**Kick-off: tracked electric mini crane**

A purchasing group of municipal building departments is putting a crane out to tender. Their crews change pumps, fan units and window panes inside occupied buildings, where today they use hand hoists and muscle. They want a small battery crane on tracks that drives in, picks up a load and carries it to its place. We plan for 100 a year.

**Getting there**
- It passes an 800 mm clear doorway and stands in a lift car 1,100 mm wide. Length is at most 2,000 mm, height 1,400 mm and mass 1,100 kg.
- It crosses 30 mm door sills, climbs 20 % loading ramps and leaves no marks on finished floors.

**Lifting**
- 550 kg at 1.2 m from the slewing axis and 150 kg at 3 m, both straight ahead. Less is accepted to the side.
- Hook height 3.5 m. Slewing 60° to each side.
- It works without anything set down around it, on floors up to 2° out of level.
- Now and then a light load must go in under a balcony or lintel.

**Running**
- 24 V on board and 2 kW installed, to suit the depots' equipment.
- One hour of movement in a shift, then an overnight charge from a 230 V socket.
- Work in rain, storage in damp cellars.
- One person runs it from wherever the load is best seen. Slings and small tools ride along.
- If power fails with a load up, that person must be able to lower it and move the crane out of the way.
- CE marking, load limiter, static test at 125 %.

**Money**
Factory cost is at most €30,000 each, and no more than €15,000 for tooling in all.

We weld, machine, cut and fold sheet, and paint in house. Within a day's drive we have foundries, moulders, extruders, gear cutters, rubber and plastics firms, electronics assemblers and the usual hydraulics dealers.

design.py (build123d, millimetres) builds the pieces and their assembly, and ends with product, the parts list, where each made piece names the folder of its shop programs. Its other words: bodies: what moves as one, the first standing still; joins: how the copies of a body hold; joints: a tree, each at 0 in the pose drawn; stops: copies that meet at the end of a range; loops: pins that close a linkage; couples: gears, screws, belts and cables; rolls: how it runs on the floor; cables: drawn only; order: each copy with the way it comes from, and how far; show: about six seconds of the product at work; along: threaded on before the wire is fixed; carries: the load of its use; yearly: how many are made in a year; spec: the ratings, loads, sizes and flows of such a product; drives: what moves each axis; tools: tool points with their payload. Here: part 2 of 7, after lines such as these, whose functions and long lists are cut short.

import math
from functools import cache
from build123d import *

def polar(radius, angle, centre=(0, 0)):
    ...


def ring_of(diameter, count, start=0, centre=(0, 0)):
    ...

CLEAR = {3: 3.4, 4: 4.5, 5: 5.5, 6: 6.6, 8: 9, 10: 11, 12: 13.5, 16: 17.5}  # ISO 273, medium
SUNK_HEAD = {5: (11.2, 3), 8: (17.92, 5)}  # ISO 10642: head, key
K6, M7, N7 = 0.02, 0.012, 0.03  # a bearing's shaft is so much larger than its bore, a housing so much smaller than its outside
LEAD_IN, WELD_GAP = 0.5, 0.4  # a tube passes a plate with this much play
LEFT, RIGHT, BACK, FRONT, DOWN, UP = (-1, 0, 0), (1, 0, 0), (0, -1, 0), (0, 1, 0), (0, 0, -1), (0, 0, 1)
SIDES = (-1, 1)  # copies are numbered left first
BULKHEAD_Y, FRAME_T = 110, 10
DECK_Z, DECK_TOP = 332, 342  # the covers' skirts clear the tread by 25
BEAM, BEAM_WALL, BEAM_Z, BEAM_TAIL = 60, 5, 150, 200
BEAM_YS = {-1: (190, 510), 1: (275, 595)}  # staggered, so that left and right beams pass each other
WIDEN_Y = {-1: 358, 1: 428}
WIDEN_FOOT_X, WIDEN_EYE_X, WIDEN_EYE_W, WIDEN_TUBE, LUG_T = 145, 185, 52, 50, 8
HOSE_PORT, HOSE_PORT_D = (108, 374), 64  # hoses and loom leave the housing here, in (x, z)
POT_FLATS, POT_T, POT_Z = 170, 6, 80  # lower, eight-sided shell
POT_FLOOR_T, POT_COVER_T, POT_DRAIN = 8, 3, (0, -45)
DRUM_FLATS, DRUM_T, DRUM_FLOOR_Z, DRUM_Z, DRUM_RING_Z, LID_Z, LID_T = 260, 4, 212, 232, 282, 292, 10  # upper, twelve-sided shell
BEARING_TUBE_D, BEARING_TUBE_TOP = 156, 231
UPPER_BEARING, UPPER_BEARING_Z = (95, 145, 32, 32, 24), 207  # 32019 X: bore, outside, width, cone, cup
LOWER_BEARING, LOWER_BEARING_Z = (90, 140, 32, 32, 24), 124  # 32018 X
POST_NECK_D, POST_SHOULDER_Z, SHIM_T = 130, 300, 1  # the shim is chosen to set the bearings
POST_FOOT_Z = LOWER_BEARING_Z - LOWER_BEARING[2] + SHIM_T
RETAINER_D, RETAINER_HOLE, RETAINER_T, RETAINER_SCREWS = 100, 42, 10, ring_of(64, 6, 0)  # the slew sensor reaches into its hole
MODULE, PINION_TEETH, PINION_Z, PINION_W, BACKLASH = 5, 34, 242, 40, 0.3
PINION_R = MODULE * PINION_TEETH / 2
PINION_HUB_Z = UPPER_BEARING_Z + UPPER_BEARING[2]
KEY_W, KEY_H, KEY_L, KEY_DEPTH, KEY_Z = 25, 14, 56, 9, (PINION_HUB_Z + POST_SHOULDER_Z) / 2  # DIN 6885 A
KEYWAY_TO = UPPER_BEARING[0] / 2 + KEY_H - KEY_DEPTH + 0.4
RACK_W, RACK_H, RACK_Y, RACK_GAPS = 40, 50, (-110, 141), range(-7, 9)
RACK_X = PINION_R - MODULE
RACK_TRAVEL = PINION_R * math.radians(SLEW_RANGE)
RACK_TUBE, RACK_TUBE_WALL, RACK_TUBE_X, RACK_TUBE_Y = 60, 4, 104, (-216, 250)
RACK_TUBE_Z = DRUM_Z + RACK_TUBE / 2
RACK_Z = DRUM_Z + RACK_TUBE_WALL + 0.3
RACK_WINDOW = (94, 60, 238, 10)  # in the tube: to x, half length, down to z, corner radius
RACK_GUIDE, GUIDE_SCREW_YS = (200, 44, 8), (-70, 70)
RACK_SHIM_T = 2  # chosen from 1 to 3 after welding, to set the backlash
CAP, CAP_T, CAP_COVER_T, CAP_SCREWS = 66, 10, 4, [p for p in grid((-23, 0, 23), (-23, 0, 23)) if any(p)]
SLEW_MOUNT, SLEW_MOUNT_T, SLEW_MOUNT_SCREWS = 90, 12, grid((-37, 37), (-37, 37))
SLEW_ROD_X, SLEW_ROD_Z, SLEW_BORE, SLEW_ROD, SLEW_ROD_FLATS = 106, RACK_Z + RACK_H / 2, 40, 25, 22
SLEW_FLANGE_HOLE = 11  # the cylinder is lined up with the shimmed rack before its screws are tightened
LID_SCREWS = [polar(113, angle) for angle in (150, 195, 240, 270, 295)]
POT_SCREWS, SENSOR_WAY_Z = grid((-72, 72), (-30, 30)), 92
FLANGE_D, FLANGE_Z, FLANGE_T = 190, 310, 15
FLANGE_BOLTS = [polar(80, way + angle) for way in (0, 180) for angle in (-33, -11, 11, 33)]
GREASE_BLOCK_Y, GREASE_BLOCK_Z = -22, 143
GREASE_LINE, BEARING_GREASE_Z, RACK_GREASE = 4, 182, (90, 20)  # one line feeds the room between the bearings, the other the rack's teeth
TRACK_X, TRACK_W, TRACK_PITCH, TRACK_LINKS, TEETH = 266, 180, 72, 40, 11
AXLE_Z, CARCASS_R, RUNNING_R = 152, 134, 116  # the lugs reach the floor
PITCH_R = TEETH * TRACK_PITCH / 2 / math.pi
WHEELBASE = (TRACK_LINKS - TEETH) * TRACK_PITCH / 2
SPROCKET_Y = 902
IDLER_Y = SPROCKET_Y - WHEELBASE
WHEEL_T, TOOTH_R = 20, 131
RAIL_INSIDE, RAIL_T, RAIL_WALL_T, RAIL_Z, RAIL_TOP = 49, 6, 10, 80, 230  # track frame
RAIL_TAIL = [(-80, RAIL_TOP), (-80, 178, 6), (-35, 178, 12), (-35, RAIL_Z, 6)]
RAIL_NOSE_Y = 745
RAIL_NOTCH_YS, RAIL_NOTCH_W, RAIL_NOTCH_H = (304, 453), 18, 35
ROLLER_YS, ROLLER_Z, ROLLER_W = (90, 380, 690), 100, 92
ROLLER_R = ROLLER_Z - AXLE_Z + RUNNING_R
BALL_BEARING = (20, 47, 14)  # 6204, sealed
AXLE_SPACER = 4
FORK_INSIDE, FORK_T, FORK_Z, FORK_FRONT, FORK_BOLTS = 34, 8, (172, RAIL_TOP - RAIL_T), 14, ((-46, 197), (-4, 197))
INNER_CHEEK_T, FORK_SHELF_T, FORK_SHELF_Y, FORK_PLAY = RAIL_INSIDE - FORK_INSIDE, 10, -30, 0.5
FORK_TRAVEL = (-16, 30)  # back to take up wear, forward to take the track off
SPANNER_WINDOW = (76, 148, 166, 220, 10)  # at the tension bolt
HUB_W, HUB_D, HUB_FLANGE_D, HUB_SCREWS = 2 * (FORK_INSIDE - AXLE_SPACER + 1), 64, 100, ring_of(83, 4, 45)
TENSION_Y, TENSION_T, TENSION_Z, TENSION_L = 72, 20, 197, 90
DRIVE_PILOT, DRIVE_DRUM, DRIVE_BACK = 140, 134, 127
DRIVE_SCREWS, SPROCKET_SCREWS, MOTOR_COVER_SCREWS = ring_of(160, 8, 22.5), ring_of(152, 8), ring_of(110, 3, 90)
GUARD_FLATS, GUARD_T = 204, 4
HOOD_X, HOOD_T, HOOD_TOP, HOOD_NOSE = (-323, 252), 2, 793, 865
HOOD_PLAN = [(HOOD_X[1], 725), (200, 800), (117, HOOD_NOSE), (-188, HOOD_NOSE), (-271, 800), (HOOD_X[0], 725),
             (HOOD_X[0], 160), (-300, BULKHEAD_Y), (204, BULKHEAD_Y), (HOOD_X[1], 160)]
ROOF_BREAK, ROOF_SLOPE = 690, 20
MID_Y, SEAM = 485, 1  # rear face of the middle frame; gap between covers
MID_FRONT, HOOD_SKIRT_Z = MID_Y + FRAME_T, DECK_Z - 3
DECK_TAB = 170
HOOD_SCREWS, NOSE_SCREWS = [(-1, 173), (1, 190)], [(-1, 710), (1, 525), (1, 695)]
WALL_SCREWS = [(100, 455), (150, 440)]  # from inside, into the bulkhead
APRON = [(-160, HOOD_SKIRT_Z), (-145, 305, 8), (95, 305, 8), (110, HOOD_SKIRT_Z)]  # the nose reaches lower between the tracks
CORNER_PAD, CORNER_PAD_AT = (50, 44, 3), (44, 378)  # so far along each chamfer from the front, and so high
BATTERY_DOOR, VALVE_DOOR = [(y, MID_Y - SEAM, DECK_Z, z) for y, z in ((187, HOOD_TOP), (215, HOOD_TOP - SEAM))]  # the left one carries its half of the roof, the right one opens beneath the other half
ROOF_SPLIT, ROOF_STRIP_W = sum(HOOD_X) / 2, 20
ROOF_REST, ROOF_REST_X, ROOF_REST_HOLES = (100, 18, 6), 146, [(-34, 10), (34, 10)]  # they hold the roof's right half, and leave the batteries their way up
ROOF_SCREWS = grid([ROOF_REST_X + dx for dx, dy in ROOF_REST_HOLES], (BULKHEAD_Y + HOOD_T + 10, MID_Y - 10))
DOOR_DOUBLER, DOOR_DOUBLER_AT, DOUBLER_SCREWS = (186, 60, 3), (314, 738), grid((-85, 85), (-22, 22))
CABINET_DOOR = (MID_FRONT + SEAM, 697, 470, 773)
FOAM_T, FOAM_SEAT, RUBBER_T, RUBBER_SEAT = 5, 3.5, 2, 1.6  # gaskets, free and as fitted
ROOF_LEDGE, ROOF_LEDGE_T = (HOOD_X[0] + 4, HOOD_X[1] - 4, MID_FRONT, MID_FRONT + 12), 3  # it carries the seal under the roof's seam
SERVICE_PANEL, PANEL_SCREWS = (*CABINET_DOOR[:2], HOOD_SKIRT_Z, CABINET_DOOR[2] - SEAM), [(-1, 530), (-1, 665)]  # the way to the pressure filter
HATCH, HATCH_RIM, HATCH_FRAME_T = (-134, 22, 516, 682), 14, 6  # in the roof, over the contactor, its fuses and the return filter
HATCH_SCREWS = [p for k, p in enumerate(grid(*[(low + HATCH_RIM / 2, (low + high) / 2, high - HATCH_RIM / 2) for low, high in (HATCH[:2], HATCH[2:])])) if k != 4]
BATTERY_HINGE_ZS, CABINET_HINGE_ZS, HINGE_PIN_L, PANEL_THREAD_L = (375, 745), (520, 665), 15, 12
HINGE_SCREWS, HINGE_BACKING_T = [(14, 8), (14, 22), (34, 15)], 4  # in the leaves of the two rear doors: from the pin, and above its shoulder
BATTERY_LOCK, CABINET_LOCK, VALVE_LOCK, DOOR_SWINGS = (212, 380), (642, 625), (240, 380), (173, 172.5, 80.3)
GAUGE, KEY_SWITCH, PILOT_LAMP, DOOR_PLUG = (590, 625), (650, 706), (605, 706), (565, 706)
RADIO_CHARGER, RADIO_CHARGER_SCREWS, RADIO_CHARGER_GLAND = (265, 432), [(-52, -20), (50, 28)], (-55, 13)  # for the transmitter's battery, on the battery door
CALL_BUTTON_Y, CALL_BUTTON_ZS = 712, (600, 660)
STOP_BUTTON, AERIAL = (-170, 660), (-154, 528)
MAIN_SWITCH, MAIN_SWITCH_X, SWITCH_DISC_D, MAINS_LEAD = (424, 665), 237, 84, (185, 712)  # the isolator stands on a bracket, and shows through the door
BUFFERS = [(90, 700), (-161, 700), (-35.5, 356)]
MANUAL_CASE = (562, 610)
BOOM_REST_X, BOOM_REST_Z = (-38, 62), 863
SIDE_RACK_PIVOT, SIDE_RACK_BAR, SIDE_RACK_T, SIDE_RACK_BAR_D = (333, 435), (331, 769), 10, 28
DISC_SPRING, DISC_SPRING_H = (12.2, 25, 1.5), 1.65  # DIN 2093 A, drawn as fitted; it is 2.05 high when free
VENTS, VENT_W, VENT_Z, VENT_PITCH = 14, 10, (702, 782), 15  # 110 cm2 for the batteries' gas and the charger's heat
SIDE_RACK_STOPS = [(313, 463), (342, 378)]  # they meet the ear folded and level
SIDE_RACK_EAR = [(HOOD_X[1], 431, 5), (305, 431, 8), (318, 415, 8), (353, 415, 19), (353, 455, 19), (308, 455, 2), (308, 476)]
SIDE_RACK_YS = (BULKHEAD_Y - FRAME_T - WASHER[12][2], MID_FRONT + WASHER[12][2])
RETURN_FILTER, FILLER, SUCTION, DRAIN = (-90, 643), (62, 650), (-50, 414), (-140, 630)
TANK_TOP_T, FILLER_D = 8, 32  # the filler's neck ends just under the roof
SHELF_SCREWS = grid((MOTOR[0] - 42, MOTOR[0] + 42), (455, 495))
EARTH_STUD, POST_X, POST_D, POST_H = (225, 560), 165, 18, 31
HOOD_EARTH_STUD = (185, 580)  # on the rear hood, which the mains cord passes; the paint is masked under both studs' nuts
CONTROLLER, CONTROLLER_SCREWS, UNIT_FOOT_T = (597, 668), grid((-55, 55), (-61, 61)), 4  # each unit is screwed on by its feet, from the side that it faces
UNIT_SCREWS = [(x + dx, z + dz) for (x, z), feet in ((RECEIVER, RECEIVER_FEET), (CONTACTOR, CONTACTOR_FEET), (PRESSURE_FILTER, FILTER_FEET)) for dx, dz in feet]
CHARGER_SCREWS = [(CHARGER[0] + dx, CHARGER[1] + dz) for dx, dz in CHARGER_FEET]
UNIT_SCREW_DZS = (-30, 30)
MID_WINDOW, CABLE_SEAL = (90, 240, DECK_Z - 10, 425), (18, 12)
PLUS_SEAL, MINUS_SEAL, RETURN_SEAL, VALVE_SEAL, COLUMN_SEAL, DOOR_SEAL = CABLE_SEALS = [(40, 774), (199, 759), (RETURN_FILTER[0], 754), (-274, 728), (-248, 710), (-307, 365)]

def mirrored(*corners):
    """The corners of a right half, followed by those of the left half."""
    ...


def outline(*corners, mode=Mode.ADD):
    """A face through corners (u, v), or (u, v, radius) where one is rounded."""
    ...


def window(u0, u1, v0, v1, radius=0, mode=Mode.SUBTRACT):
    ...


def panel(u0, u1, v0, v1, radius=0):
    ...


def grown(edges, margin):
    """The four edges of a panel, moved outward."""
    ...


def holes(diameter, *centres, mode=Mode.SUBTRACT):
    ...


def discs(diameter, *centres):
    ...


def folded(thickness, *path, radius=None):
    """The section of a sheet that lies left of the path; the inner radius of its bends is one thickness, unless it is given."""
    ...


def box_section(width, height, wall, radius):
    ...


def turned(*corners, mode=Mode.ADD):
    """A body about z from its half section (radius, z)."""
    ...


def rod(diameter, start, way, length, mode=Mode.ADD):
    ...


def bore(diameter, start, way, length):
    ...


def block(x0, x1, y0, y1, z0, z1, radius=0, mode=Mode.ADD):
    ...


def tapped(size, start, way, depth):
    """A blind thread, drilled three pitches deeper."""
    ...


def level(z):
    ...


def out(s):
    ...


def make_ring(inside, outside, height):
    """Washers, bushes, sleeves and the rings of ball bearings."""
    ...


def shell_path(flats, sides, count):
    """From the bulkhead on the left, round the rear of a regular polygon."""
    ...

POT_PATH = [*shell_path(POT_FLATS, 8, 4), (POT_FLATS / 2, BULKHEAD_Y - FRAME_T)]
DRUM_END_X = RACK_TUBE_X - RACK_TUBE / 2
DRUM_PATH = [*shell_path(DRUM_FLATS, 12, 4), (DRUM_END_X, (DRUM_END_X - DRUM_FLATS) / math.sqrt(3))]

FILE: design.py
def widening_place(s):
    return Pos(-s * WIDEN_FOOT_X, WIDEN_Y[s], BEAM_Z) * Rot(0, 0, 90 - 90 * s) * Rot(180, 0, 0)


# ---- Slew housing and drive
def make_slew_pot():
    with BuildPart() as shell:
        with BuildSketch(Plane.XY.offset(POT_Z)):
            folded(POT_T, *POT_PATH)
        extrude(amount=DRUM_FLOOR_Z - POT_Z)
        for dz in (-16, 16):
            bore(5, (POT_FLATS / 2, GREASE_BLOCK_Y + 8, GREASE_BLOCK_Z + dz), LEFT, POT_T)
        bore(8, (POT_FLATS / 2, 0, BEARING_GREASE_Z), LEFT, POT_T)
    return shell.part


def make_pot_floor():
    with BuildPart() as plate:
        with BuildSketch():
            outline(POT_PATH[0], *[(*p, 2 * POT_T) for p in POT_PATH[1:-1]], POT_PATH[-1])
            holes(LOWER_BEARING[1] + 2, (0, 0))
            holes(6, *POT_SCREWS)
        extrude(amount=POT_FLOOR_T)
    return plate.part


def make_pot_cover():
    with BuildPart() as cover:
        with BuildSketch():
            Circle(76)
            RectangleRounded(160, 76, 8)
            holes(CLEAR[6], *POT_SCREWS)
            holes(CLEAR[4], (-24, 0), (24, 0))
            holes(5, POT_DRAIN)
        extrude(amount=POT_COVER_T)
    return cover.part


def make_slew_sensor():
    with BuildPart() as sensor:
        rod(36, (0, 0, 0), UP, 12)
        block(-29, 29, -6, 6, 0, 8, 5)
        for x in (-24, 24):
            bore(4, (x, 0, 0), UP, 8)
    return sensor.part


BEARING_SEATS = [UPPER_BEARING[1] - N7, LOWER_BEARING[1] - N7]


def make_bearing_tube(stock=0):
    """The stock is left in both seats until the housing is welded."""
    r, (upper, lower) = BEARING_TUBE_D / 2, [d / 2 for d in BEARING_SEATS]
    with BuildPart() as tube:
        turned((lower + 1, POT_Z), (r - 1, POT_Z), (r, POT_Z + 1), (r, BEARING_TUBE_TOP - 1), (r - 1, BEARING_TUBE_TOP), (upper + 1, BEARING_TUBE_TOP), (upper - stock, BEARING_TUBE_TOP - 1 - stock),
               (upper - stock, UPPER_BEARING_Z), (upper - 7, UPPER_BEARING_Z), (upper - 7, UPPER_BEARING_Z - 8), (lower - 6, UPPER_BEARING_Z - 30), (lower - 6, LOWER_BEARING_Z), (lower - stock, LOWER_BEARING_Z), (lower - stock, POT_Z + 1 + stock))
        bore(10, (0, r, SENSOR_WAY_Z), BACK, r)
        bore(GREASE_LINE, (r, 0, BEARING_GREASE_Z), LEFT, r)
    return tube.part


def make_drum_floor():
    x = RACK_TUBE_X + RACK_TUBE / 2
    with BuildPart() as plate:
        with BuildSketch():
            outline(DRUM_PATH[0], *[(*p, 2 * DRUM_T) for p in shell_path(DRUM_FLATS, 12, 5)[1:]], (x, -30, 8), (x, DRUM_PATH[0][1]))
            holes(BEARING_TUBE_D + WELD_GAP, (0, 0))
            holes(GREASE_LINE, RACK_GREASE)
        extrude(amount=DRUM_Z - DRUM_FLOOR_Z)
    return plate.part


def make_slew_drum():
    with BuildPart() as shell:
        with BuildSketch(Plane.XY.offset(DRUM_Z)):
            folded(DRUM_T, *DRUM_PATH)
        extrude(amount=DRUM_RING_Z - DRUM_Z)
    return shell.part


def make_drum_ring():
    """It closes the drum all round, up to the bulkhead and the rack tube; the lid is bedded on it with liquid gasket."""
    with BuildPart() as plate:
        with BuildSketch():
            outline(DRUM_PATH[0], *[(*p, 2 * DRUM_T) for p in DRUM_PATH[1:-1]], DRUM_PATH[-1], (DRUM_END_X, DRUM_PATH[0][1]))
            holes(2 * (PINION_R + MODULE + 2), (0, 0))
            holes(8, *LID_SCREWS)
        extrude(amount=LID_Z - DRUM_RING_Z)
    return plate.part


def make_slew_lid():
    with BuildPart() as lid:
        with BuildSketch():
            Circle(DRUM_FLATS / 2 + 4)
            window(-150, 150, BULKHEAD_Y - FRAME_T - SEAM, 150)
            holes(POST_NECK_D + 2, (0, 0))
            holes(CLEAR[8], *LID_SCREWS)
        extrude(amount=LID_T)
    return lid.part


def make_rack_tube():
    to_x, half, floor, radius = RACK_WINDOW
    with BuildPart() as tube:
        with BuildSketch(Plane.XZ.offset(-RACK_TUBE_Y[1])):
            with Locations((RACK_TUBE_X, RACK_TUBE_Z)):
                box_section(RACK_TUBE, RACK_TUBE, RACK_TUBE_WALL, 6)
        extrude(amount=RACK_TUBE_Y[1] - RACK_TUBE_Y[0])
        with BuildSketch(Plane.YZ):
            panel(-half, half, floor, LID_Z + 2 * radius, radius)
        extrude(amount=to_x, mode=Mode.SUBTRACT)
        for y in GUIDE_SCREW_YS:
            bore(CLEAR[4], (RACK_TUBE_X + RACK_TUBE / 2, y, RACK_TUBE_Z), LEFT, RACK_TUBE_WALL)
        bore(CLEAR[4], (*RACK_GREASE, DRUM_Z), UP, RACK_TUBE_WALL)
    return tube.part


def make_rack_cap():
    with BuildPart() as cap:
        with BuildSketch():
            RectangleRounded(CAP, CAP, 4)
            holes(26, (0, 0))
            holes(5, *CAP_SCREWS)
        extrude(amount=CAP_T)
    return cap.part


def make_rack_cap_cover():
    with BuildPart() as cover:
        with BuildSketch():
            RectangleRounded(CAP, CAP, 4)
            holes(CLEAR[5], *CAP_SCREWS)
        extrude(amount=CAP_COVER_T)
    return cover.part


def make_slew_cylinder_mount():
    with BuildPart() as plate:
        with BuildSketch():
            RectangleRounded(SLEW_MOUNT, SLEW_MOUNT, 5)
            RectangleRounded(RACK_TUBE - 7, RACK_TUBE - 7, 2, mode=Mode.SUBTRACT)
            holes(8, *SLEW_MOUNT_SCREWS)
        extrude(amount=SLEW_MOUNT_T)
    return plate.part


def make_rack_guide():
    with BuildPart() as strip:
        with BuildSketch():
            RectangleRounded(*RACK_GUIDE[:2], 3)
            holes(4, *[(y, 0) for y in GUIDE_SCREW_YS])
        extrude(amount=RACK_GUIDE[2])
    return strip.part


def make_rack_shim():
    with BuildPart() as shim:
        with BuildSketch():
            RectangleRounded(*RACK_GUIDE[:2], 3)
            holes(CLEAR[4], *[(y, 0) for y in GUIDE_SCREW_YS])
        extrude(amount=RACK_SHIM_T)
    return shim.part


def make_slew_rack():
    step, slope = math.pi * MODULE, math.tan(math.radians(20))
    gap = (step + BACKLASH) / 4
    with BuildPart() as rack:
        block(RACK_X, RACK_X + RACK_W, *RACK_Y, RACK_Z, RACK_Z + RACK_H)
        with BuildSketch(Plane.XY.offset(RACK_Z)):
            with Locations(*[(PINION_R, (k + 0.5) * step) for k in RACK_GAPS]):
                outline(*[(x, s * (gap - x * slope), r) for x, s, r in ((-MODULE, -1, 0), (1.25 * MODULE, -1, 0.5), (1.25 * MODULE, 1, 0.5), (-MODULE, 1, 0))])
        extrude(amount=RACK_H, mode=Mode.SUBTRACT)
        tapped(16, (SLEW_ROD_X, RACK_Y[1], SLEW_ROD_Z), BACK, 24)
    return rack.part


def involute_gap(teeth):
    """One tooth gap of a 20 degree gear, about +x."""
    pitch = MODULE * teeth / 2
    base, root, tip = pitch * math.cos(math.radians(20)), pitch - 1.25 * MODULE, pitch + MODULE + 0.5
    involute = lambda r: math.tan(a := math.acos(base / r)) - a
    radii = [base + 0.6 + (tip - base - 0.6) * k / 5 for k in range(6)]
    half = [math.degrees((math.pi * MODULE + BACKLASH) / 4 / pitch - involute(pitch) + involute(r)) for r in radii]
    flanks = [[polar(r, s * a) for r, a in zip(radii, half)] for s in SIDES]
    fillets = [[polar(root, s * (half[0] - 1.2)), polar(root + 0.45, s * (half[0] - 0.48)), f[0]] for s, f in zip(SIDES, flanks)]
    return Face(Wire([*[Edge.make_spline([Vector(*p) for p in f]) for f in flanks], *[Edge.make_three_point_arc(*f) for f in fillets],
                      Edge.make_line(fillets[0][0], fillets[1][0]), Edge.make_line(flanks[0][-1], flanks[1][-1])]))


def make_slew_pinion_blank():
    r, top = UPPER_BEARING[0] / 2, PINION_Z + PINION_W
    with BuildPart() as blank:
        turned((r + 1, PINION_HUB_Z), (r + 12, PINION_HUB_Z), (r + 12, PINION_Z), (PINION_R + MODULE, PINION_Z), (PINION_R + MODULE, top), (r + 12, top), (r + 12, POST_SHOULDER_Z),
               (r + 1, POST_SHOULDER_Z), (r, POST_SHOULDER_Z - 1), (r, PINION_HUB_Z + 1))
    return blank.part


def make_slew_pinion():
    with BuildPart() as pinion:
        add(make_slew_pinion_blank())
        with BuildSketch(Plane.XY.offset(PINION_Z)):
            with PolarLocations(0, PINION_TEETH):
                add(involute_gap(PINION_TEETH))
        extrude(amount=PINION_W, mode=Mode.SUBTRACT)
        block(0, KEYWAY_TO, -KEY_W / 2, KEY_W / 2, PINION_HUB_Z, POST_SHOULDER_Z, mode=Mode.SUBTRACT)
    return pinion.part


def make_king_post_blank():
    upper, lower, neck, top = UPPER_BEARING[0] / 2, (LOWER_BEARING[0] + K6) / 2, POST_NECK_D / 2, FLANGE_Z + FLANGE_T
    with BuildPart() as post:
        turned((0, POST_FOOT_Z), (lower - 1, POST_FOOT_Z), (lower, POST_FOOT_Z + 1), (lower, LOWER_BEARING_Z + 8), (upper - 1, UPPER_BEARING_Z - 8), (upper + K6 / 2, UPPER_BEARING_Z - 4),
               (upper + K6 / 2, POST_SHOULDER_Z), (neck, POST_SHOULDER_Z), (neck, FLANGE_Z), (FLANGE_D / 2, FLANGE_Z), (FLANGE_D / 2, top - 1), (FLANGE_D / 2 - 1, top), (0, top))
    return post.part


def make_king_post():
    with BuildPart() as post:
        add(make_king_post_blank())
        with BuildSketch(Plane.YZ.offset(UPPER_BEARING[0] / 2 - KEY_DEPTH)):
            with Locations((0, KEY_Z)):
                SlotOverall(KEY_L, KEY_W, rotation=90)
        extrude(amount=KEY_H, mode=Mode.SUBTRACT)
        for x, y in RETAINER_SCREWS:
            tapped(8, (x, y, POST_FOOT_Z), UP, 18)
        tapped(10, (0, 0, POST_FOOT_Z), UP, 12)  # for the slew sensor's magnet
        for x, y in FLANGE_BOLTS:
            bore(12, (x, y, FLANGE_Z), UP, FLANGE_T)
    return post.part


def make_key():
    with BuildPart() as key:
        with BuildSketch():
            SlotOverall(KEY_L, KEY_W, rotation=90)
        extrude(amount=KEY_H)
    return key.part


def make_bearing_shim():
    with BuildPart() as shim:
        with BuildSketch():
            Circle(LOWER_BEARING[0] / 2 - 1)
            holes(RETAINER_HOLE, (0, 0))
            holes(CLEAR[8], *RETAINER_SCREWS)
        extrude(amount=SHIM_T)
    return shim.part


def make_bearing_retainer():
    with BuildPart() as disc:
        with BuildSketch():
            Circle(RETAINER_D / 2)
            holes(RETAINER_HOLE, (0, 0))
        extrude(amount=RETAINER_T)
        with Locations(*[(*p, RETAINER_T) for p in RETAINER_SCREWS]):
            CounterSinkHole(CLEAR[8] / 2, SUNK_HEAD[8][0] / 2, counter_sink_angle=90)
    return disc.part


def make_taper_cup(inside, outside, width, cone, cup, roller, count, angle, lean, apex, distance):
    race = [(0.04 + (z - apex) * math.tan(math.radians(angle)), z) for z in (cup, 0)]
    with BuildPart() as ring:
        turned((outside / 2, 0, 1.8), (outside / 2, cup), *race)
    return ring.part


def make_taper_cone(inside, outside, width, cone, cup, roller, count, angle, lean, apex, distance):
    """The inner ring, with its rollers and cage."""
    taper, length, low, high = math.radians(angle - lean), 0.68 * cone, width - 0.87 * cone, width - 0.19 * cone
    r0, r1 = ((z - apex) * math.tan(math.radians(lean) - taper) + 0.05 for z in (low, high))
    cage, flare, sheet = (inside + outside) / 4 + 0.2 * roller, 0.41 * cone * math.tan(math.radians(lean)), 0.12 * roller
    z0, z1 = ((low + high) / 2 + s * 0.41 * cone for s in SIDES)
    with BuildPart() as ring:
        turned((cage - flare, z0), (cage + flare, z1), (cage + flare - sheet, z1), (cage - flare - sheet, z0))
        with Locations(*[Rot(0, 0, 360 * k / count) * level(apex) * Rot(0, lean, 0) * level(distance) for k in range(count)]):
            Cone((distance - length / 2) * math.tan(taper), (distance + length / 2) * math.tan(taper), length)
        turned((inside / 2, width - cone), (r0 + sheet, width - cone), (r0 + sheet, low), (r0, low), (r1, high), (r1 + 0.35 * roller, high), (r1 + 0.35 * roller, width), (inside / 2, width, 2.2))
    return ring.part


def make_v_ring():
    r = POST_NECK_D / 2
    with BuildPart() as seal:  # it is stretched onto the neck
        turned((r - 1, 3), (r + 5.5, 0), (r + 6.5, 0), (r + 2, 4.6), (r + 6.5, 4.6), (r + 6.5, 8), (r - 1, 8))
    return seal.part


SLEW_FACE_Y = RACK_TUBE_Y[1] + SLEW_MOUNT_T
SLEW_BARREL_L = 290


def make_slew_barrel():
    """Along z from its front flange, which is centred on the rack tube."""
    axis = (SLEW_ROD_X - RACK_TUBE_X, RACK_TUBE_Z - SLEW_ROD_Z)
    with BuildPart() as barrel:
        block(-45, 45, -45, 45, 0, 12, 5)
        rod(50, (*axis, 0), UP, SLEW_BARREL_L)
        block(axis[0] - 70, axis[0] - 20, axis[1] - 12, axis[1] + 24, 45, 100, 2)  # its holding valves
        rod(10, (axis[0] - 18, axis[1] + 20, 100), UP, SLEW_BARREL_L - 120)
        for x, y in SLEW_MOUNT_SCREWS:
            bore(SLEW_FLANGE_HOLE, (x, y, 0), UP, 12)
        bore(SLEW_ROD + 0.1, (*axis, 0), UP, SLEW_BARREL_L - 14)
    return barrel.part


def make_slew_rod():
    """Along z from the shoulder of its thread; drawn at mid-stroke."""
    with BuildPart() as piston:
        rod(SLEW_ROD, (0, 0, 0), UP, SLEW_FACE_Y - RACK_Y[1] + SLEW_BARREL_L - 14 - RACK_TRAVEL / 2)
        rod(16, (0, 0, 0), DOWN, 20)
        for s in SIDES:  # it is tightened by these flats, with the rack drawn out of its tube
            block(*sorted((s * SLEW_ROD_FLATS / 2, s * SLEW_ROD)), -SLEW_ROD, SLEW_ROD, 3, 17, mode=Mode.SUBTRACT)
    return piston.part


def make_grease_block():
    with BuildPart() as manifold:
        block(0, 18, -16, 16, -23, 23, 1)
        for dz in (-16, 16):
            bore(CLEAR[5], (0, 8, dz), RIGHT, 18)
            bore(6, (9, -16, dz * 0.6), FRONT, 8)
    return manifold.part


# ---- Tracks
def on_belt(run):
    """The place so far along the pitch line from under the sprocket: y along the belt, z outward."""
    half, run = math.pi * PITCH_R, run % (TRACK_LINKS * TRACK_PITCH)
    lap, run = divmod(run, half + WHEELBASE)
    centre, turn = (SPROCKET_Y, IDLER_Y)[int(lap)], 180 * (lap + 1 + min(run / half, 1))
    return Pos(0, centre, AXLE_Z) * Rot(turn, 0, 0) * Pos(0, -max(run - half, 0), 0)


def belt_loop(radius):
    with Locations(((SPROCKET_Y + IDLER_Y) / 2, AXLE_Z)):
        SlotCenterToCenter(WHEELBASE, 2 * radius)


def make_tread_lug():
    with BuildPart() as lug:
        for radius, half, edge in ((CARCASS_R - 8, 27, TRACK_W / 2 - 0.5), (AXLE_Z, 10, TRACK_W / 2 - 4)):
            crest = [(16, 9), (44, 9), (60, -3), (edge, -9)]
            with BuildSketch(Plane.XY.offset(radius)):
                outline(*[(x, y - half) for x, y in crest], *[(x, y + half) for x, y in reversed(crest)])
        loft(ruled=True)
    return lug.part


def make_guide_horn():
    with BuildPart() as horn:
        for radius, width, length in ((RUNNING_R + 4, 17, 30), (RUNNING_R - 27, 9, 12)):
            with BuildSketch(Plane.XY.offset(radius)):
                Rectangle(width, length)
        loft(ruled=True)
    return horn.part


@cache
def make_rubber_track():
    windows, cores = ([on_belt((k + phase) * TRACK_PITCH) for k in range(TRACK_LINKS)] for phase in (0, 0.5))
    lug, horn = make_tread_lug(), make_guide_horn()
    with BuildPart() as track:
        with BuildSketch(Plane.YZ):
            belt_loop(CARCASS_R)
            with Locations(((SPROCKET_Y + IDLER_Y) / 2, AXLE_Z)):
                SlotCenterToCenter(WHEELBASE, 2 * RUNNING_R, mode=Mode.SUBTRACT)
        extrude(amount=TRACK_W / 2, both=True)
        add([place * lug for place in cores] + [place * Rot(0, 0, 180) * lug for place in windows] + [place * Pos(s * 22, 0) * horn for place in cores for s in SIDES])
        with Locations(*[place * Pos(0, 0, CARCASS_R) for place in cores]):
            Box(36, 26, 12)
        with Locations(*[place * Pos(0, 0, PITCH_R) for place in windows]):
            Box(25, 40, 34, mode=Mode.SUBTRACT)
    return track.part


def toothed_wheel(start):
    Circle(RUNNING_R)
    with PolarLocations(0, TEETH, start):
        Polygon((RUNNING_R - 3, -17), (TOOTH_R, -10), (TOOTH_R, 10), (RUNNING_R - 3, 17), align=None)


@cache
def make_sprocket():
    with BuildPart() as sprocket:
        with BuildSketch():
            toothed_wheel(-90)
            holes(DRIVE_DRUM + 0.5, (0, 0))
            holes(CLEAR[8], *SPROCKET_SCREWS)
        extrude(amount=WHEEL_T)
    return sprocket.part


@cache
def make_idler():
    with BuildPart() as idler:
        with BuildSketch():
            toothed_wheel(90)
            holes(HUB_D + 0.4, (0, 0))
            holes(CLEAR[8], *HUB_SCREWS)
            holes(42, *ring_of(158, 6))
        extrude(amount=WHEEL_T)
    return idler.part


def bearing_bore(width):
    """Half section of a wheel's bore, from its upper end down, with a bearing seat at each end."""
    seat = (BALL_BEARING[1] - M7) / 2
    upper = [(seat + LEAD_IN, width / 2), (seat, width / 2 - LEAD_IN), (seat, width / 2 - BALL_BEARING[2] - 1), (seat - 3, width / 2 - BALL_BEARING[2] - 1)]
    return upper + [(r, -z) for r, z in reversed(upper)]


@cache
def make_track_roller():
    rim = [(ROLLER_R - 2, ROLLER_W / 2), (ROLLER_R, ROLLER_W / 2 - 2), (ROLLER_R, 33), (32, 33)]
    with BuildPart() as roller:
        turned(*[(r, -z) for r, z in rim], *reversed(rim), *bearing_bore(ROLLER_W))
    return roller.part


@cache
def make_idler_hub():
    r, flange, end = HUB_D / 2, HUB_FLANGE_D / 2, HUB_W / 2
    with BuildPart() as hub:
        turned((r - 1, -end), (r, 1 - end), (r, -WHEEL_T / 2 - 12), (flange, -WHEEL_T / 2 - 12), (flange, -WHEEL_T / 2), (r, -WHEEL_T / 2), (r, end - 1), (r - 1, end), *bearing_bore(HUB_W))
        for x, y in HUB_SCREWS:
            bore(8, (x, y, -WHEEL_T / 2), DOWN, 12)
    return hub.part


def bearing_seat(width):
    return width / 2 - 1 - BALL_BEARING[2]


@cache
def make_axle(width):
    r, end = BALL_BEARING[0] / 2 - 0.005, width / 2 - 1 + AXLE_SPACER
    half = [(0, end), (r - 1, end), (r, end - 1), (r, bearing_seat(width)), (12.5, bearing_seat(width))]
    with BuildPart() as axle:
        turned(*[(r, -z) for r, z in half], *reversed(half))
        for s in SIDES:
            tapped(12, (0, 0, s * end), (0, 0, -s), 24)
    return axle.part


@cache
def make_track_wall(s):
    """The frame's inner wall, which also carries the final drive."""
    with BuildPart() as plate:
        with BuildSketch():
            outline(*RAIL_TAIL, (SPROCKET_Y, RAIL_Z), (SPROCKET_Y, RAIL_TOP))
            discs(GUARD_FLATS + 14, (SPROCKET_Y, AXLE_Z))
            holes(DRIVE_PILOT + 0.5, (SPROCKET_Y, AXLE_Z))
            holes(CLEAR[10], *[(SPROCKET_Y + y, AXLE_Z + z) for y, z in DRIVE_SCREWS])
            holes(CLEAR[12], *[(y, ROLLER_Z) for y in ROLLER_YS])
            (y0, z), (y1, _) = [(y + travel, z) for (y, z), travel in zip(FORK_BOLTS, FORK_TRAVEL)]
            with Locations(((y0 + y1) / 2, z)):
                SlotCenterToCenter(y1 - y0, CLEAR[10] + 1, mode=Mode.SUBTRACT)
            window(*SPANNER_WINDOW)
            with Locations(*[(y, BEAM_Z) for y in BEAM_YS[s]]):
                RectangleRounded(BEAM + WELD_GAP, BEAM + WELD_GAP, 8.2, mode=Mode.SUBTRACT)
        extrude(amount=RAIL_WALL_T)
    return plate.part


@cache
def make_right_track_rail():
    outside = RAIL_INSIDE + RAIL_T
    with BuildPart() as rail:
        with BuildSketch(Plane.XZ):
            folded(RAIL_T, (outside, RAIL_Z), (outside, RAIL_TOP), (-RAIL_INSIDE, RAIL_TOP))
        extrude(amount=SPROCKET_Y, both=True)
        with BuildSketch(Plane.YZ):
            outline(*RAIL_TAIL, (RAIL_NOSE_Y + 22, RAIL_Z, 6), (RAIL_NOSE_Y, RAIL_TOP - 20), (RAIL_NOSE_Y, RAIL_TOP))
            holes(CLEAR[12], *[(y, ROLLER_Z) for y in ROLLER_YS])
            holes(30, (335, 190))
            window(445, 485, 174, 206, 6)
            holes(8, *[(y, 176) for y in (25, 85, 140, 245, 620)])
            with Locations(*[(y, RAIL_Z) for y in RAIL_NOTCH_YS]):
                SlotOverall(2 * RAIL_NOTCH_H, RAIL_NOTCH_W, rotation=90, mode=Mode.SUBTRACT)
        extrude(amount=outside, both=True, mode=Mode.INTERSECT)
        block(-24, 24, IDLER_Y, IDLER_Y + FORK_TRAVEL[1] + TOOTH_R - 12, RAIL_TOP - RAIL_T, RAIL_TOP, 10, Mode.SUBTRACT)
    return rail.part

def make_left_track_rail():
    with BuildPart() as rail:
        add(mirror(make_right_track_rail(), Plane.YZ, mode=Mode.PRIVATE))
    return rail.part


@cache
def make_rail_doubler():
    with BuildPart() as strip:
        with BuildSketch():
            outline((-78, 217, 3), (-78, 184, 3), (0, 184), (8, 190), (137, 190, 3), (137, 217, 3))
        extrude(amount=RAIL_T)
    return strip.part


@cache
def make_beam():
    with BuildPart() as beam:
        with BuildSketch():
            box_section(BEAM, BEAM, BEAM_WALL, 8)
        extrude(amount=BEAM_TAIL + TRACK_X + RAIL_INSIDE)
    return beam.part


@cache
def make_tension_plate():
    with BuildPart() as plate:
        with BuildSketch():
            outline(*mirrored((RAIL_INSIDE, 170), (RAIL_INSIDE, RAIL_TOP - RAIL_T - 8), (RAIL_INSIDE - 8, RAIL_TOP - RAIL_T)))
            holes(16, (0, TENSION_Z))
        extrude(amount=TENSION_T)
    return plate.part


@cache
def make_motor_guard():
    with BuildPart() as guard:
        with BuildSketch():
            folded(GUARD_T, (-115, -62), *[polar(GUARD_FLATS / 2 / math.cos(math.pi / 10), angle) for angle in range(-108, 109, 36)], (-115, 62))
        extrude(amount=DRIVE_BACK - RAIL_INSIDE - RAIL_WALL_T)
    return guard.part


@cache
def make_motor_cover():
    with BuildPart() as cover:
        with BuildSketch():
            RegularPolygon(GUARD_FLATS / 2 - 6, 10, major_radius=False)
            holes(CLEAR[8], *MOTOR_COVER_SCREWS)
        extrude(amount=3)
    return cover.part


def fork_side():
    outline((FORK_FRONT, FORK_Z[1], 3), (IDLER_Y - 42, FORK_Z[1], 14), (IDLER_Y - 42, 112, 14), (IDLER_Y + 42, 112, 14), (IDLER_Y + 42, FORK_Z[0], 10), (FORK_FRONT, FORK_Z[0], 3))
    holes(CLEAR[12], (IDLER_Y, AXLE_Z))


@cache
def make_fork_cheek():
    with BuildPart() as cheek:
        with BuildSketch():
            fork_side()
        extrude(amount=FORK_T)
    return cheek.part


@cache
def make_inner_fork_cheek():
    with BuildPart() as cheek:
        with BuildSketch():
            fork_side()
            holes(10, *FORK_BOLTS)
        extrude(amount=INNER_CHEEK_T)
    return cheek.part


@cache
def make_fork_shelf():
    """Notched for the idler's teeth."""
    front, notch = TENSION_Y - TENSION_T, IDLER_Y + FORK_TRAVEL[1] + TOOTH_R + 5
    with BuildPart() as shelf:
        with BuildSketch():
            outline(*mirrored((16, notch, 8), (16, FORK_SHELF_Y, 3), (RAIL_INSIDE, FORK_SHELF_Y), (RAIL_INSIDE, front)))
        extrude(amount=FORK_SHELF_T)
    return shelf.part


@cache
def make_fork_bridge():
    with BuildPart() as bridge:
        with BuildSketch():
            panel(-FORK_INSIDE, FORK_INSIDE, FORK_Z[0] + 3, FORK_Z[1] - 3)
        extrude(amount=12)
    return bridge.part


@cache
def make_drive_case():
    """Hydraulic motor and brake of the final drive; z points outward from the track's middle."""
    with BuildPart() as case:
        turned((0, -DRIVE_BACK), (66, -DRIVE_BACK, 3), (66, -64), (DRIVE_PILOT / 2, -60), (DRIVE_PILOT / 2, -RAIL_INSIDE), (90, -RAIL_INSIDE), (90, -33), (45, -33), (45, 25), (0, 25))
        for x, y in DRIVE_SCREWS:
            bore(10, (x, y, -RAIL_INSIDE), UP, 16)
        for x, y in MOTOR_COVER_SCREWS:
            bore(8, (x, y, -DRIVE_BACK), UP, 14)
    return case.part


@cache
def make_drive_drum():
    with BuildPart() as drum:
        turned((45.05, -32.8), (72, -32.8), (72, -26), (85, -26), (85, -WHEEL_T / 2), (DRIVE_DRUM / 2, -WHEEL_T / 2), (DRIVE_DRUM / 2, 70, 3), (60, 70), (60, 66), (0, 66), (0, 25.2), (45.05, 25.2))
        for x, y in SPROCKET_SCREWS:
            bore(8, (x, y, -WHEEL_T / 2), DOWN, 16)
        for x in (-38, 38):
            rod(20, (x, 0, 66), UP, 4)
            bore(8, (x, 0, 66), UP, 4)
    return drum.part


def make_axle_spacer():
    return make_ring(BALL_BEARING[0] + 0.25, 27, AXLE_SPACER)


# ---- Housing
def roof_height(y):
    return HOOD_TOP - max(y - ROOF_BREAK, 0) * math.tan(math.radians(ROOF_SLOPE))


def make_middle_frame():
    (left, right), top, (x0, x1) = HOOD_X, HOOD_TOP + HOOD_T, BOOM_REST_X
    with BuildPart() as frame:
        with BuildSketch():
            outline((left, DECK_TOP), (right, DECK_TOP), *SIDE_RACK_EAR, (right, SIDE_RACK_EAR[-1][1]), (right, top),
                    (x1, top), (x1, BOOM_REST_Z, 8), (x0, BOOM_REST_Z, 8), (x0, top), (left, top))
            window(x0 + 25, x1 - 25, top + 18, BOOM_REST_Z - 18, 12)
            window(*MID_WINDOW, 15)
            holes(CABLE_SEAL[0], *CABLE_SEALS)
            holes(12.2, SIDE_RACK_PIVOT)
            holes(CLEAR[6], *SHELF_SCREWS, EARTH_STUD)
            holes(6, *UNIT_SCREWS, *CHARGER_SCREWS)
        extrude(amount=FRAME_T)
    return frame.part


def hood_holes(screws):
    for s, y in screws:
        bore(CLEAR[5], (HOOD_X[s > 0], y, DECK_Z + FRAME_T / 2), out(-s), HOOD_T)


REAR_HOOD_PATH = [(HOOD_X[0], BATTERY_DOOR[0] - 2 * SEAM), *HOOD_PLAN[6:], (HOOD_X[1], VALVE_DOOR[0] - 2 * SEAM)]
NOSE_HOOD_PATH = [(HOOD_X[1], MID_FRONT + SEAM), *HOOD_PLAN[:6], (HOOD_X[0], MID_FRONT + SEAM)]


def make_rear_hood():
    """The fixed wall that both rear doors lock to."""
    with BuildPart() as hood:
        with BuildSketch(Plane.XY.offset(HOOD_SKIRT_Z)):
            folded(HOOD_T, *REAR_HOOD_PATH)
        extrude(amount=HOOD_TOP - SEAM - HOOD_SKIRT_Z)
        block(-DECK_TAB - 1, DECK_TAB + 1, BULKHEAD_Y, BULKHEAD_Y + HOOD_T, HOOD_SKIRT_Z, DECK_TOP + 0.5, mode=Mode.SUBTRACT)
        bore(12.2, (HOOD_X[1], *MAINS_LEAD), LEFT, HOOD_T)
        with BuildSketch(Plane.XZ.offset(-BULKHEAD_Y)):
            with Locations(*[(VENT_PITCH * (k - (VENTS - 1) / 2), sum(VENT_Z) / 2) for k in range(VENTS)]):
                SlotOverall(VENT_Z[1] - VENT_Z[0], VENT_W, rotation=90)
            with Locations((HOSE_PORT[0], HOOD_SKIRT_Z)):
                SlotCenterToCenter(2 * (HOSE_PORT[1] - HOOD_SKIRT_Z), HOSE_PORT_D + 4, rotation=90)
            discs(CLEAR[6], *WALL_SCREWS, HOOD_EARTH_STUD)
        extrude(amount=-HOOD_T, mode=Mode.SUBTRACT)
        hood_holes(HOOD_SCREWS)
    return hood.part


def roof_half(s):
    edge, corners = ROOF_SPLIT + s * SEAM / 2, HOOD_PLAN[6:8] if s < 0 else HOOD_PLAN[:7:-1]
    with BuildSketch() as plan:
        outline(*[(edge, MID_Y - SEAM), (HOOD_X[s > 0], MID_Y - SEAM), *[(*p, 2 * HOOD_T) for p in corners], (edge, BULKHEAD_Y)][::-s])
    extrude(plan.sketch, HOOD_T, dir=UP)


def make_battery_roof():
    with BuildPart() as roof:
        roof_half(-1)
    return roof.part


def make_rear_roof():
    """Fixed, so that the valve door opens at any boom angle; it is unscrewed for work on the batteries."""
    with BuildPart() as roof:
        roof_half(1)
        for p in ROOF_SCREWS:
            bore(CLEAR[5], (*p, 0), UP, HOOD_T)
    return roof.part


@cache
def make_roof_rest():
    length, width, thickness = ROOF_REST
    with BuildPart() as rest:
        with BuildSketch():
            panel(-length / 2, length / 2, 0, width)
            holes(5, *ROOF_REST_HOLES)
        extrude(amount=thickness)
    return rest.part


def make_roof_strip():
    """On the left half; it closes over the right half's edge."""
    with BuildPart() as strip:
        with BuildSketch():
            panel(ROOF_SPLIT - ROOF_STRIP_W / 2, ROOF_SPLIT + ROOF_STRIP_W / 2, BULKHEAD_Y, MID_Y - SEAM, 3)
        extrude(amount=HOOD_T)
    return strip.part


def make_nose_hood():
    y0, y1, z0, z1 = CABINET_DOOR
    with BuildPart() as hood:
        with BuildSketch(Plane.XY.offset(HOOD_SKIRT_Z)):
            folded(HOOD_T, *NOSE_HOOD_PATH)
        extrude(amount=HOOD_TOP - HOOD_SKIRT_Z)
        with BuildSketch(Plane.YZ):
            outline((ROOF_BREAK, HOOD_TOP), (HOOD_NOSE, roof_height(HOOD_NOSE)), (HOOD_NOSE, HOOD_TOP))
        extrude(amount=-HOOD_X[0], both=True, mode=Mode.SUBTRACT)
        with BuildSketch(Plane.XZ.offset(-HOOD_NOSE)):
            outline(*APRON)
        extrude(amount=HOOD_T)
        block(-186, 115, HOOD_NOSE - HOOD_T, HOOD_NOSE, roof_height(HOOD_NOSE), HOOD_TOP, mode=Mode.SUBTRACT)
        block(HOOD_X[0], HOOD_X[0] + HOOD_T, y0, y1 + SEAM, HOOD_SKIRT_Z, z1 + SEAM, mode=Mode.SUBTRACT)
        for x, z in BUFFERS:
            bore(CLEAR[10], (x, HOOD_NOSE, z), BACK, HOOD_T)
        for z in CALL_BUTTON_ZS:
            bore(16.2, (HOOD_X[0], CALL_BUTTON_Y, z), RIGHT, HOOD_T)
        for dz in UNIT_SCREW_DZS:
            bore(CLEAR[6], (HOOD_X[1], MANUAL_CASE[0], MANUAL_CASE[1] + dz), LEFT, HOOD_T)
        hood_holes(NOSE_SCREWS)
    return hood.part


def make_nose_roof():
    slope = Plane((0, ROOF_BREAK, HOOD_TOP), x_dir=RIGHT, z_dir=(0, math.sin(math.radians(ROOF_SLOPE)), math.cos(math.radians(ROOF_SLOPE))))
    edge = [(x, (y - ROOF_BREAK) / math.cos(math.radians(ROOF_SLOPE))) for x, y in HOOD_PLAN[:6]]
    with BuildPart() as roof:
        with BuildSketch(Plane.YZ.offset(HOOD_X[0])):
            folded(HOOD_T, (MID_FRONT + SEAM, HOOD_TOP), (ROOF_BREAK, HOOD_TOP), (HOOD_NOSE, roof_height(HOOD_NOSE)))
        extrude(amount=HOOD_X[1] - HOOD_X[0])
        with BuildSketch(slope):
            outline(*edge[:3], (HOOD_X[1], edge[2][1]))
            outline(*edge[3:], (HOOD_X[0], edge[3][1]))
        extrude(amount=HOOD_T, mode=Mode.SUBTRACT)
        bore(22.5, (*STOP_BUTTON, HOOD_TOP), UP, HOOD_T)
        bore(12.2, (*AERIAL, HOOD_TOP), UP, HOOD_T)
        bore(FILLER_D + 2, (*FILLER, HOOD_TOP), UP, HOOD_T)
        block(*grown(HATCH, SEAM), HOOD_TOP, HOOD_TOP + HOOD_T, 5, Mode.SUBTRACT)
    return roof.part


def make_roof_hatch():
    with BuildPart() as hatch:
        with BuildSketch():
            panel(*HATCH, 4)
            holes(CLEAR[5], *HATCH_SCREWS)
        extrude(amount=HOOD_T)
    return hatch.part


def make_hatch_frame():
    """Welded all round under the roof."""
    with BuildPart() as frame:
        with BuildSketch():
            panel(*grown(HATCH, 6), 8)
            window(*grown(HATCH, -HATCH_RIM), 6)
            holes(5, *HATCH_SCREWS)
        extrude(amount=HATCH_FRAME_T)
    return frame.part


def make_hatch_gasket():
    with BuildPart() as gasket:
        with BuildSketch():
            panel(*HATCH, 4)
            window(*grown(HATCH, -HATCH_RIM), 6)
            holes(CLEAR[5], *HATCH_SCREWS)
        extrude(amount=RUBBER_T)
    return gasket.part


def make_roof_ledge():
    with BuildPart() as ledge:
        block(*ROOF_LEDGE, 0, ROOF_LEDGE_T)
    return ledge.part


def make_roof_seal():
    with BuildPart() as seal:
        block(*ROOF_LEDGE, 0, FOAM_T)
    return seal.part


@cache
def make_corner_pad():
    with BuildPart() as pad:
        with BuildSketch():
            RectangleRounded(*CORNER_PAD[:2], 4)
        extrude(amount=CORNER_PAD[2])
    return pad.part


def make_service_panel():
    with BuildPart() as cover:
        with BuildSketch():
            panel(*SERVICE_PANEL, 3)
            holes(CLEAR[5], *[(y, DECK_Z + FRAME_T / 2) for s, y in PANEL_SCREWS])
        extrude(amount=HOOD_T)
    return cover.part


def rear_door(edges, lock):
    y0, y1, z0, z1 = edges
    outline((y0, z0, 3), (y1, z0, 3), (y1, z1), (y0, z1))
    holes(19.2, lock)
    holes(CLEAR[5], *[(MID_Y - SEAM / 2 - dy, z + dz) for z in BATTERY_HINGE_ZS for dy, dz in HINGE_SCREWS])
    holes(CLEAR[4], *[(DOOR_DOUBLER_AT[0] + dy, DOOR_DOUBLER_AT[1] + dz) for dy, dz in DOUBLER_SCREWS])


def make_battery_door():
    with BuildPart() as door:
        with BuildSketch():
            rear_door(BATTERY_DOOR, BATTERY_LOCK)
            for diameter, places in ((CLEAR[6], RADIO_CHARGER_SCREWS), (8.5, [RADIO_CHARGER_GLAND])):
                holes(diameter, *[(RADIO_CHARGER[0] - dy, RADIO_CHARGER[1] + dz) for dy, dz in places])
        extrude(amount=HOOD_T)
    return door.part


def make_valve_door():
    """With the side rack let down, it opens on the valves, the hand pump and the charger."""
    with BuildPart() as door:
        with BuildSketch():
            rear_door(VALVE_DOOR, VALVE_LOCK)
            holes(SWITCH_DISC_D + 4, MAIN_SWITCH)
        extrude(amount=HOOD_T)
    return door.part


@cache
def make_door_doubler():
    with BuildPart() as plate:
        with BuildSketch():
            RectangleRounded(*DOOR_DOUBLER[:2], 5)
            holes(4, *DOUBLER_SCREWS)
        extrude(amount=DOOR_DOUBLER[2])
    return plate.part


@cache
def make_hinge_backing():
    with BuildPart() as plate:
        with BuildSketch():
            panel(6, 42, 0, 30, 3)
            holes(5, *HINGE_SCREWS)
        extrude(amount=HINGE_BACKING_T)
    return plate.part


def make_cabinet_door():
    with BuildPart() as door:
        with BuildSketch():
            panel(*CABINET_DOOR, 3)
            holes(19.2, CABINET_LOCK)
            holes(52.2, GAUGE)
            holes(22.5, KEY_SWITCH, PILOT_LAMP, DOOR_PLUG)
        extrude(amount=HOOD_T)
    return door.part


@cache
def make_hinge_pin_half(hand):
    """Weld-on hinge about z; its leaves lie on the plane x = 5."""
    with BuildPart() as half:
        rod(10, (0, 0, 0), DOWN, 30)
        block(2, 5, *sorted((0, 10 * hand)), -30, 0)
        rod(6, (0, 0, 0), UP, HINGE_PIN_L)
    return half.part


@cache
def make_hinge_eye_half(hand):
    with BuildPart() as half:
        rod(10, (0, 0, 0), UP, 30)
        block(2, 5, *sorted((0, -24 * hand)), 0, 30)
        bore(6.1, (0, 0, 0), UP, HINGE_PIN_L + 2)
    return half.part


@cache
def make_screwed_hinge_eye(hand):
    with BuildPart() as half:
        add(make_hinge_eye_half(hand))
        block(2, 5, *sorted((-24 * hand, -42 * hand)), 0, 30)
        for dy, dz in HINGE_SCREWS:
            bore(CLEAR[5], (2, -hand * dy, dz), RIGHT, 3)
    return half.part


def panel_unit(front, neck, depth):
    """A part for one panel hole: its front (half section) stands on z = 0, and its thread points down."""
    turned((0, -depth), (neck / 2 - 1, -depth), (neck / 2 - 1, -PANEL_THREAD_L), (neck / 2, -PANEL_THREAD_L), (neck / 2, 0), *front)


@cache
def make_door_lock(length, width):
    with BuildPart() as lock:
        panel_unit([(12, 0), (12, 5, 1), (0, 5)], 19, 16)
        block(-length / 2, length / 2, -width / 2, width / 2, 0, 3, 3)
        rod(8, (0, 0, -16), DOWN, 3)
        block(-1, 1, -5, 5, 1, 5, mode=Mode.SUBTRACT)
    return lock.part


@cache
def make_lock_cam(grip):
    """Cranked, so that its tip lies so far behind the door's face. A ramp on each edge draws the door in."""
    with BuildPart() as cam:
        with BuildSketch(Plane.XZ):
            outline((-8, -19), (21, -19, 4), (21, -grip - 3.2, 1), (38, -grip - 3.2), (38, -grip - 0.2), (18, -grip - 0.2, 4), (18, -16, 1), (-8, -16))
        extrude(amount=7, both=True)
        with BuildSketch(Plane.YZ.offset(23)):
            panel(-8, 8, -grip - 2.4, -grip)
            outline(*mirrored((7.5, -grip - 2.4), (1.5, -grip)), mode=Mode.SUBTRACT)
        extrude(amount=15, mode=Mode.SUBTRACT)
        bore(8, (0, 0, -16), DOWN, 3)
    return cam.part


def make_charge_gauge():
    with BuildPart() as gauge:
        panel_unit([(29, 0), (29, 6, 3), (24, 6), (24, 3), (0, 3)], 52, 45)
        with Locations(*[(3.2 * (k - 4.5), 5, 3) for k in range(10)]):
            Box(2.4, 8, 1, mode=Mode.SUBTRACT)
    return gauge.part


def make_key_switch():
    with BuildPart() as switch:
        panel_unit([(15, 0), (15, 10, 2), (0, 10)], 22, 48)
        block(-1, 1, -10, 10, 10, 30)
    return switch.part


def make_pilot_lamp():
    with BuildPart() as lamp:
        panel_unit([(14.5, 0), (14.5, 12, 6), (0, 12)], 22, 45)
    return lamp.part


def make_door_plug():
    with BuildPart() as plug:
        panel_unit([(14.5, 0), (14.5, 6, 3), (0, 6)], 22, 14)
    return plug.part


@cache
def make_call_button():
    with BuildPart() as button:
        panel_unit([(11, 0), (11, 7, 1), (7, 7), (7, 10, 1), (0, 10)], 16, 28)
    return button.part


def make_stop_button():
    with BuildPart() as button:
        panel_unit([(22, 0), (22, 3), (13, 3), (13, 16), (20, 18), (20, 30, 7), (0, 30)], 22, 42)
    return button.part


def make_main_switch():
    """It sits behind the sheet; its front plate is its nut."""
    with BuildPart() as switch:
        turned((0, -42), (25, -42, 4), (25, -HOOD_T), (11, -HOOD_T), (11, PANEL_THREAD_L), (0, PANEL_THREAD_L))
    return switch.part


def make_switch_handle():
    face, r = HOOD_X[1] - MAIN_SWITCH_X, SWITCH_DISC_D / 2
    with BuildPart() as handle:
        turned((11, 0), (18, 0), (18, face - 5), (r, face - 5), (r, face, 2), (14, face), (14, face + 11), (0, face + 11), (0, PANEL_THREAD_L + 1), (11, PANEL_THREAD_L + 1))
        block(-5, 5, -32, 20, face + 11, face + 25, 4)
    return handle.part


def make_switch_bracket():
    y, z = MAIN_SWITCH
    with BuildPart() as bracket:
        with BuildSketch(Plane.XY.offset(z - 35)):
            folded(HOOD_T, (MAIN_SWITCH_X, y - 30), (MAIN_SWITCH_X, MID_Y), (MAIN_SWITCH_X - 32, MID_Y))
        extrude(amount=70)
        bore(22.5, (MAIN_SWITCH_X, y, z), LEFT, HOOD_T)
    return bracket.part


def make_aerial():
    with BuildPart() as aerial:
        panel_unit([(9, 0), (7, 16), (3, 26), (1.5, 30), (1.5, 165), (0, 165)], 12, 14)
    return aerial.part


def make_mains_lead():
    """Gland, the end of the charger's cord and its angled CEE 7/7 plug; -y is down."""
    with BuildPart() as lead:
        panel_unit([(8, 0), (8, 8), (4.5, 14), (4.5, 34), (0, 34)], 12, 14)
        with Locations(Location((0, 0, 42), (-22, 0, 0))):
            Box(22, 18, 34)
        with Locations(Location((0, -12, 50), (68, 0, 0))):
            Cylinder(17, 18)
            with Locations((0, 9.5, 17), (0, -9.5, 17)):
                Cylinder(2.4, 22)
    return lead.part


@cache
def make_buffer():
    with BuildPart() as buffer:
        turned((0, -14), (5, -14), (5, 0), (25, 0), (25, 20, 3), (0, 20))
    return buffer.part


def mounted_case(width, height, depth, radius, screws, size=6):
    """A case that stands on z = 0, with tapped holes in its back: brass inserts, if it is plastic."""
    block(-width / 2, width / 2, -height / 2, height / 2, 0, depth, radius)
    for x, y in screws:
        bore(size, (x, y, 0), UP, 10)


def footed_case(width, height, depth, radius, feet):
    """A case that stands on z = 0, with a foot for each screw."""
    block(-width / 2, width / 2, -height / 2, height / 2, 0, depth, radius)
    for x, y in feet:
        block(*((min(x - 8, 0), max(x + 8, 0), y - 8, y + 8) if abs(x) > width / 2 else (x - 8, x + 8, min(y - 8, 0), max(y + 8, 0))), 0, UNIT_FOOT_T, 4)
        bore(CLEAR[6], (x, y, 0), UP, UNIT_FOOT_T)


UPRIGHT_SCREWS = [(0, dz) for dz in UNIT_SCREW_DZS]


def make_manual_case():
    with BuildPart() as case:
        mounted_case(95, 165, 14, 10, UPRIGHT_SCREWS)
        block(-38, 38, -62, 62, 14, 26, 12)
        block(40, 62, -36, 36, 0, 18, 6)
    return case.part


def make_radio_charger():
    """A flat cradle for one battery, which slides in from the rear."""
    with BuildPart() as cradle:
        mounted_case(130, 72, 12, 8, RADIO_CHARGER_SCREWS)
        block(-38, 70, -20, 20, 3, 12, 4, Mode.SUBTRACT)
        rod(8, (*RADIO_CHARGER_GLAND, 0), DOWN, 4)
    return cradle.part


@cache
def make_side_rack_arm():
    with BuildPart() as arm:
        with BuildSketch():
            outline((312, 790, 8), (354, 790, 8), (354, 364, 8), (316, 364, 10), (275, 420, 8), (275, 448, 8), (302, 452, 8), (302, 474, 6), (312, 484, 10))
            holes(12.2, SIDE_RACK_PIVOT)
            holes(CLEAR[12], SIDE_RACK_BAR)
            holes(10, *SIDE_RACK_STOPS)
        extrude(amount=SIDE_RACK_T)
    return arm.part


@cache
def make_disc_spring():
    inside, outside, thickness = DISC_SPRING
    with BuildPart() as spring:
        turned((outside / 2, 0), (outside / 2, thickness), (inside / 2, DISC_SPRING_H), (inside / 2, DISC_SPRING_H - thickness))
    return spring.part


def make_side_rack_bar():
    length = SIDE_RACK_YS[1] - SIDE_RACK_YS[0]
    with BuildPart() as bar:
        rod(SIDE_RACK_BAR_D, (0, 0, 0), UP, length)
        tapped(12, (0, 0, 0), UP, 26)
        tapped(12, (0, 0, length), DOWN, 26)
    return bar.part
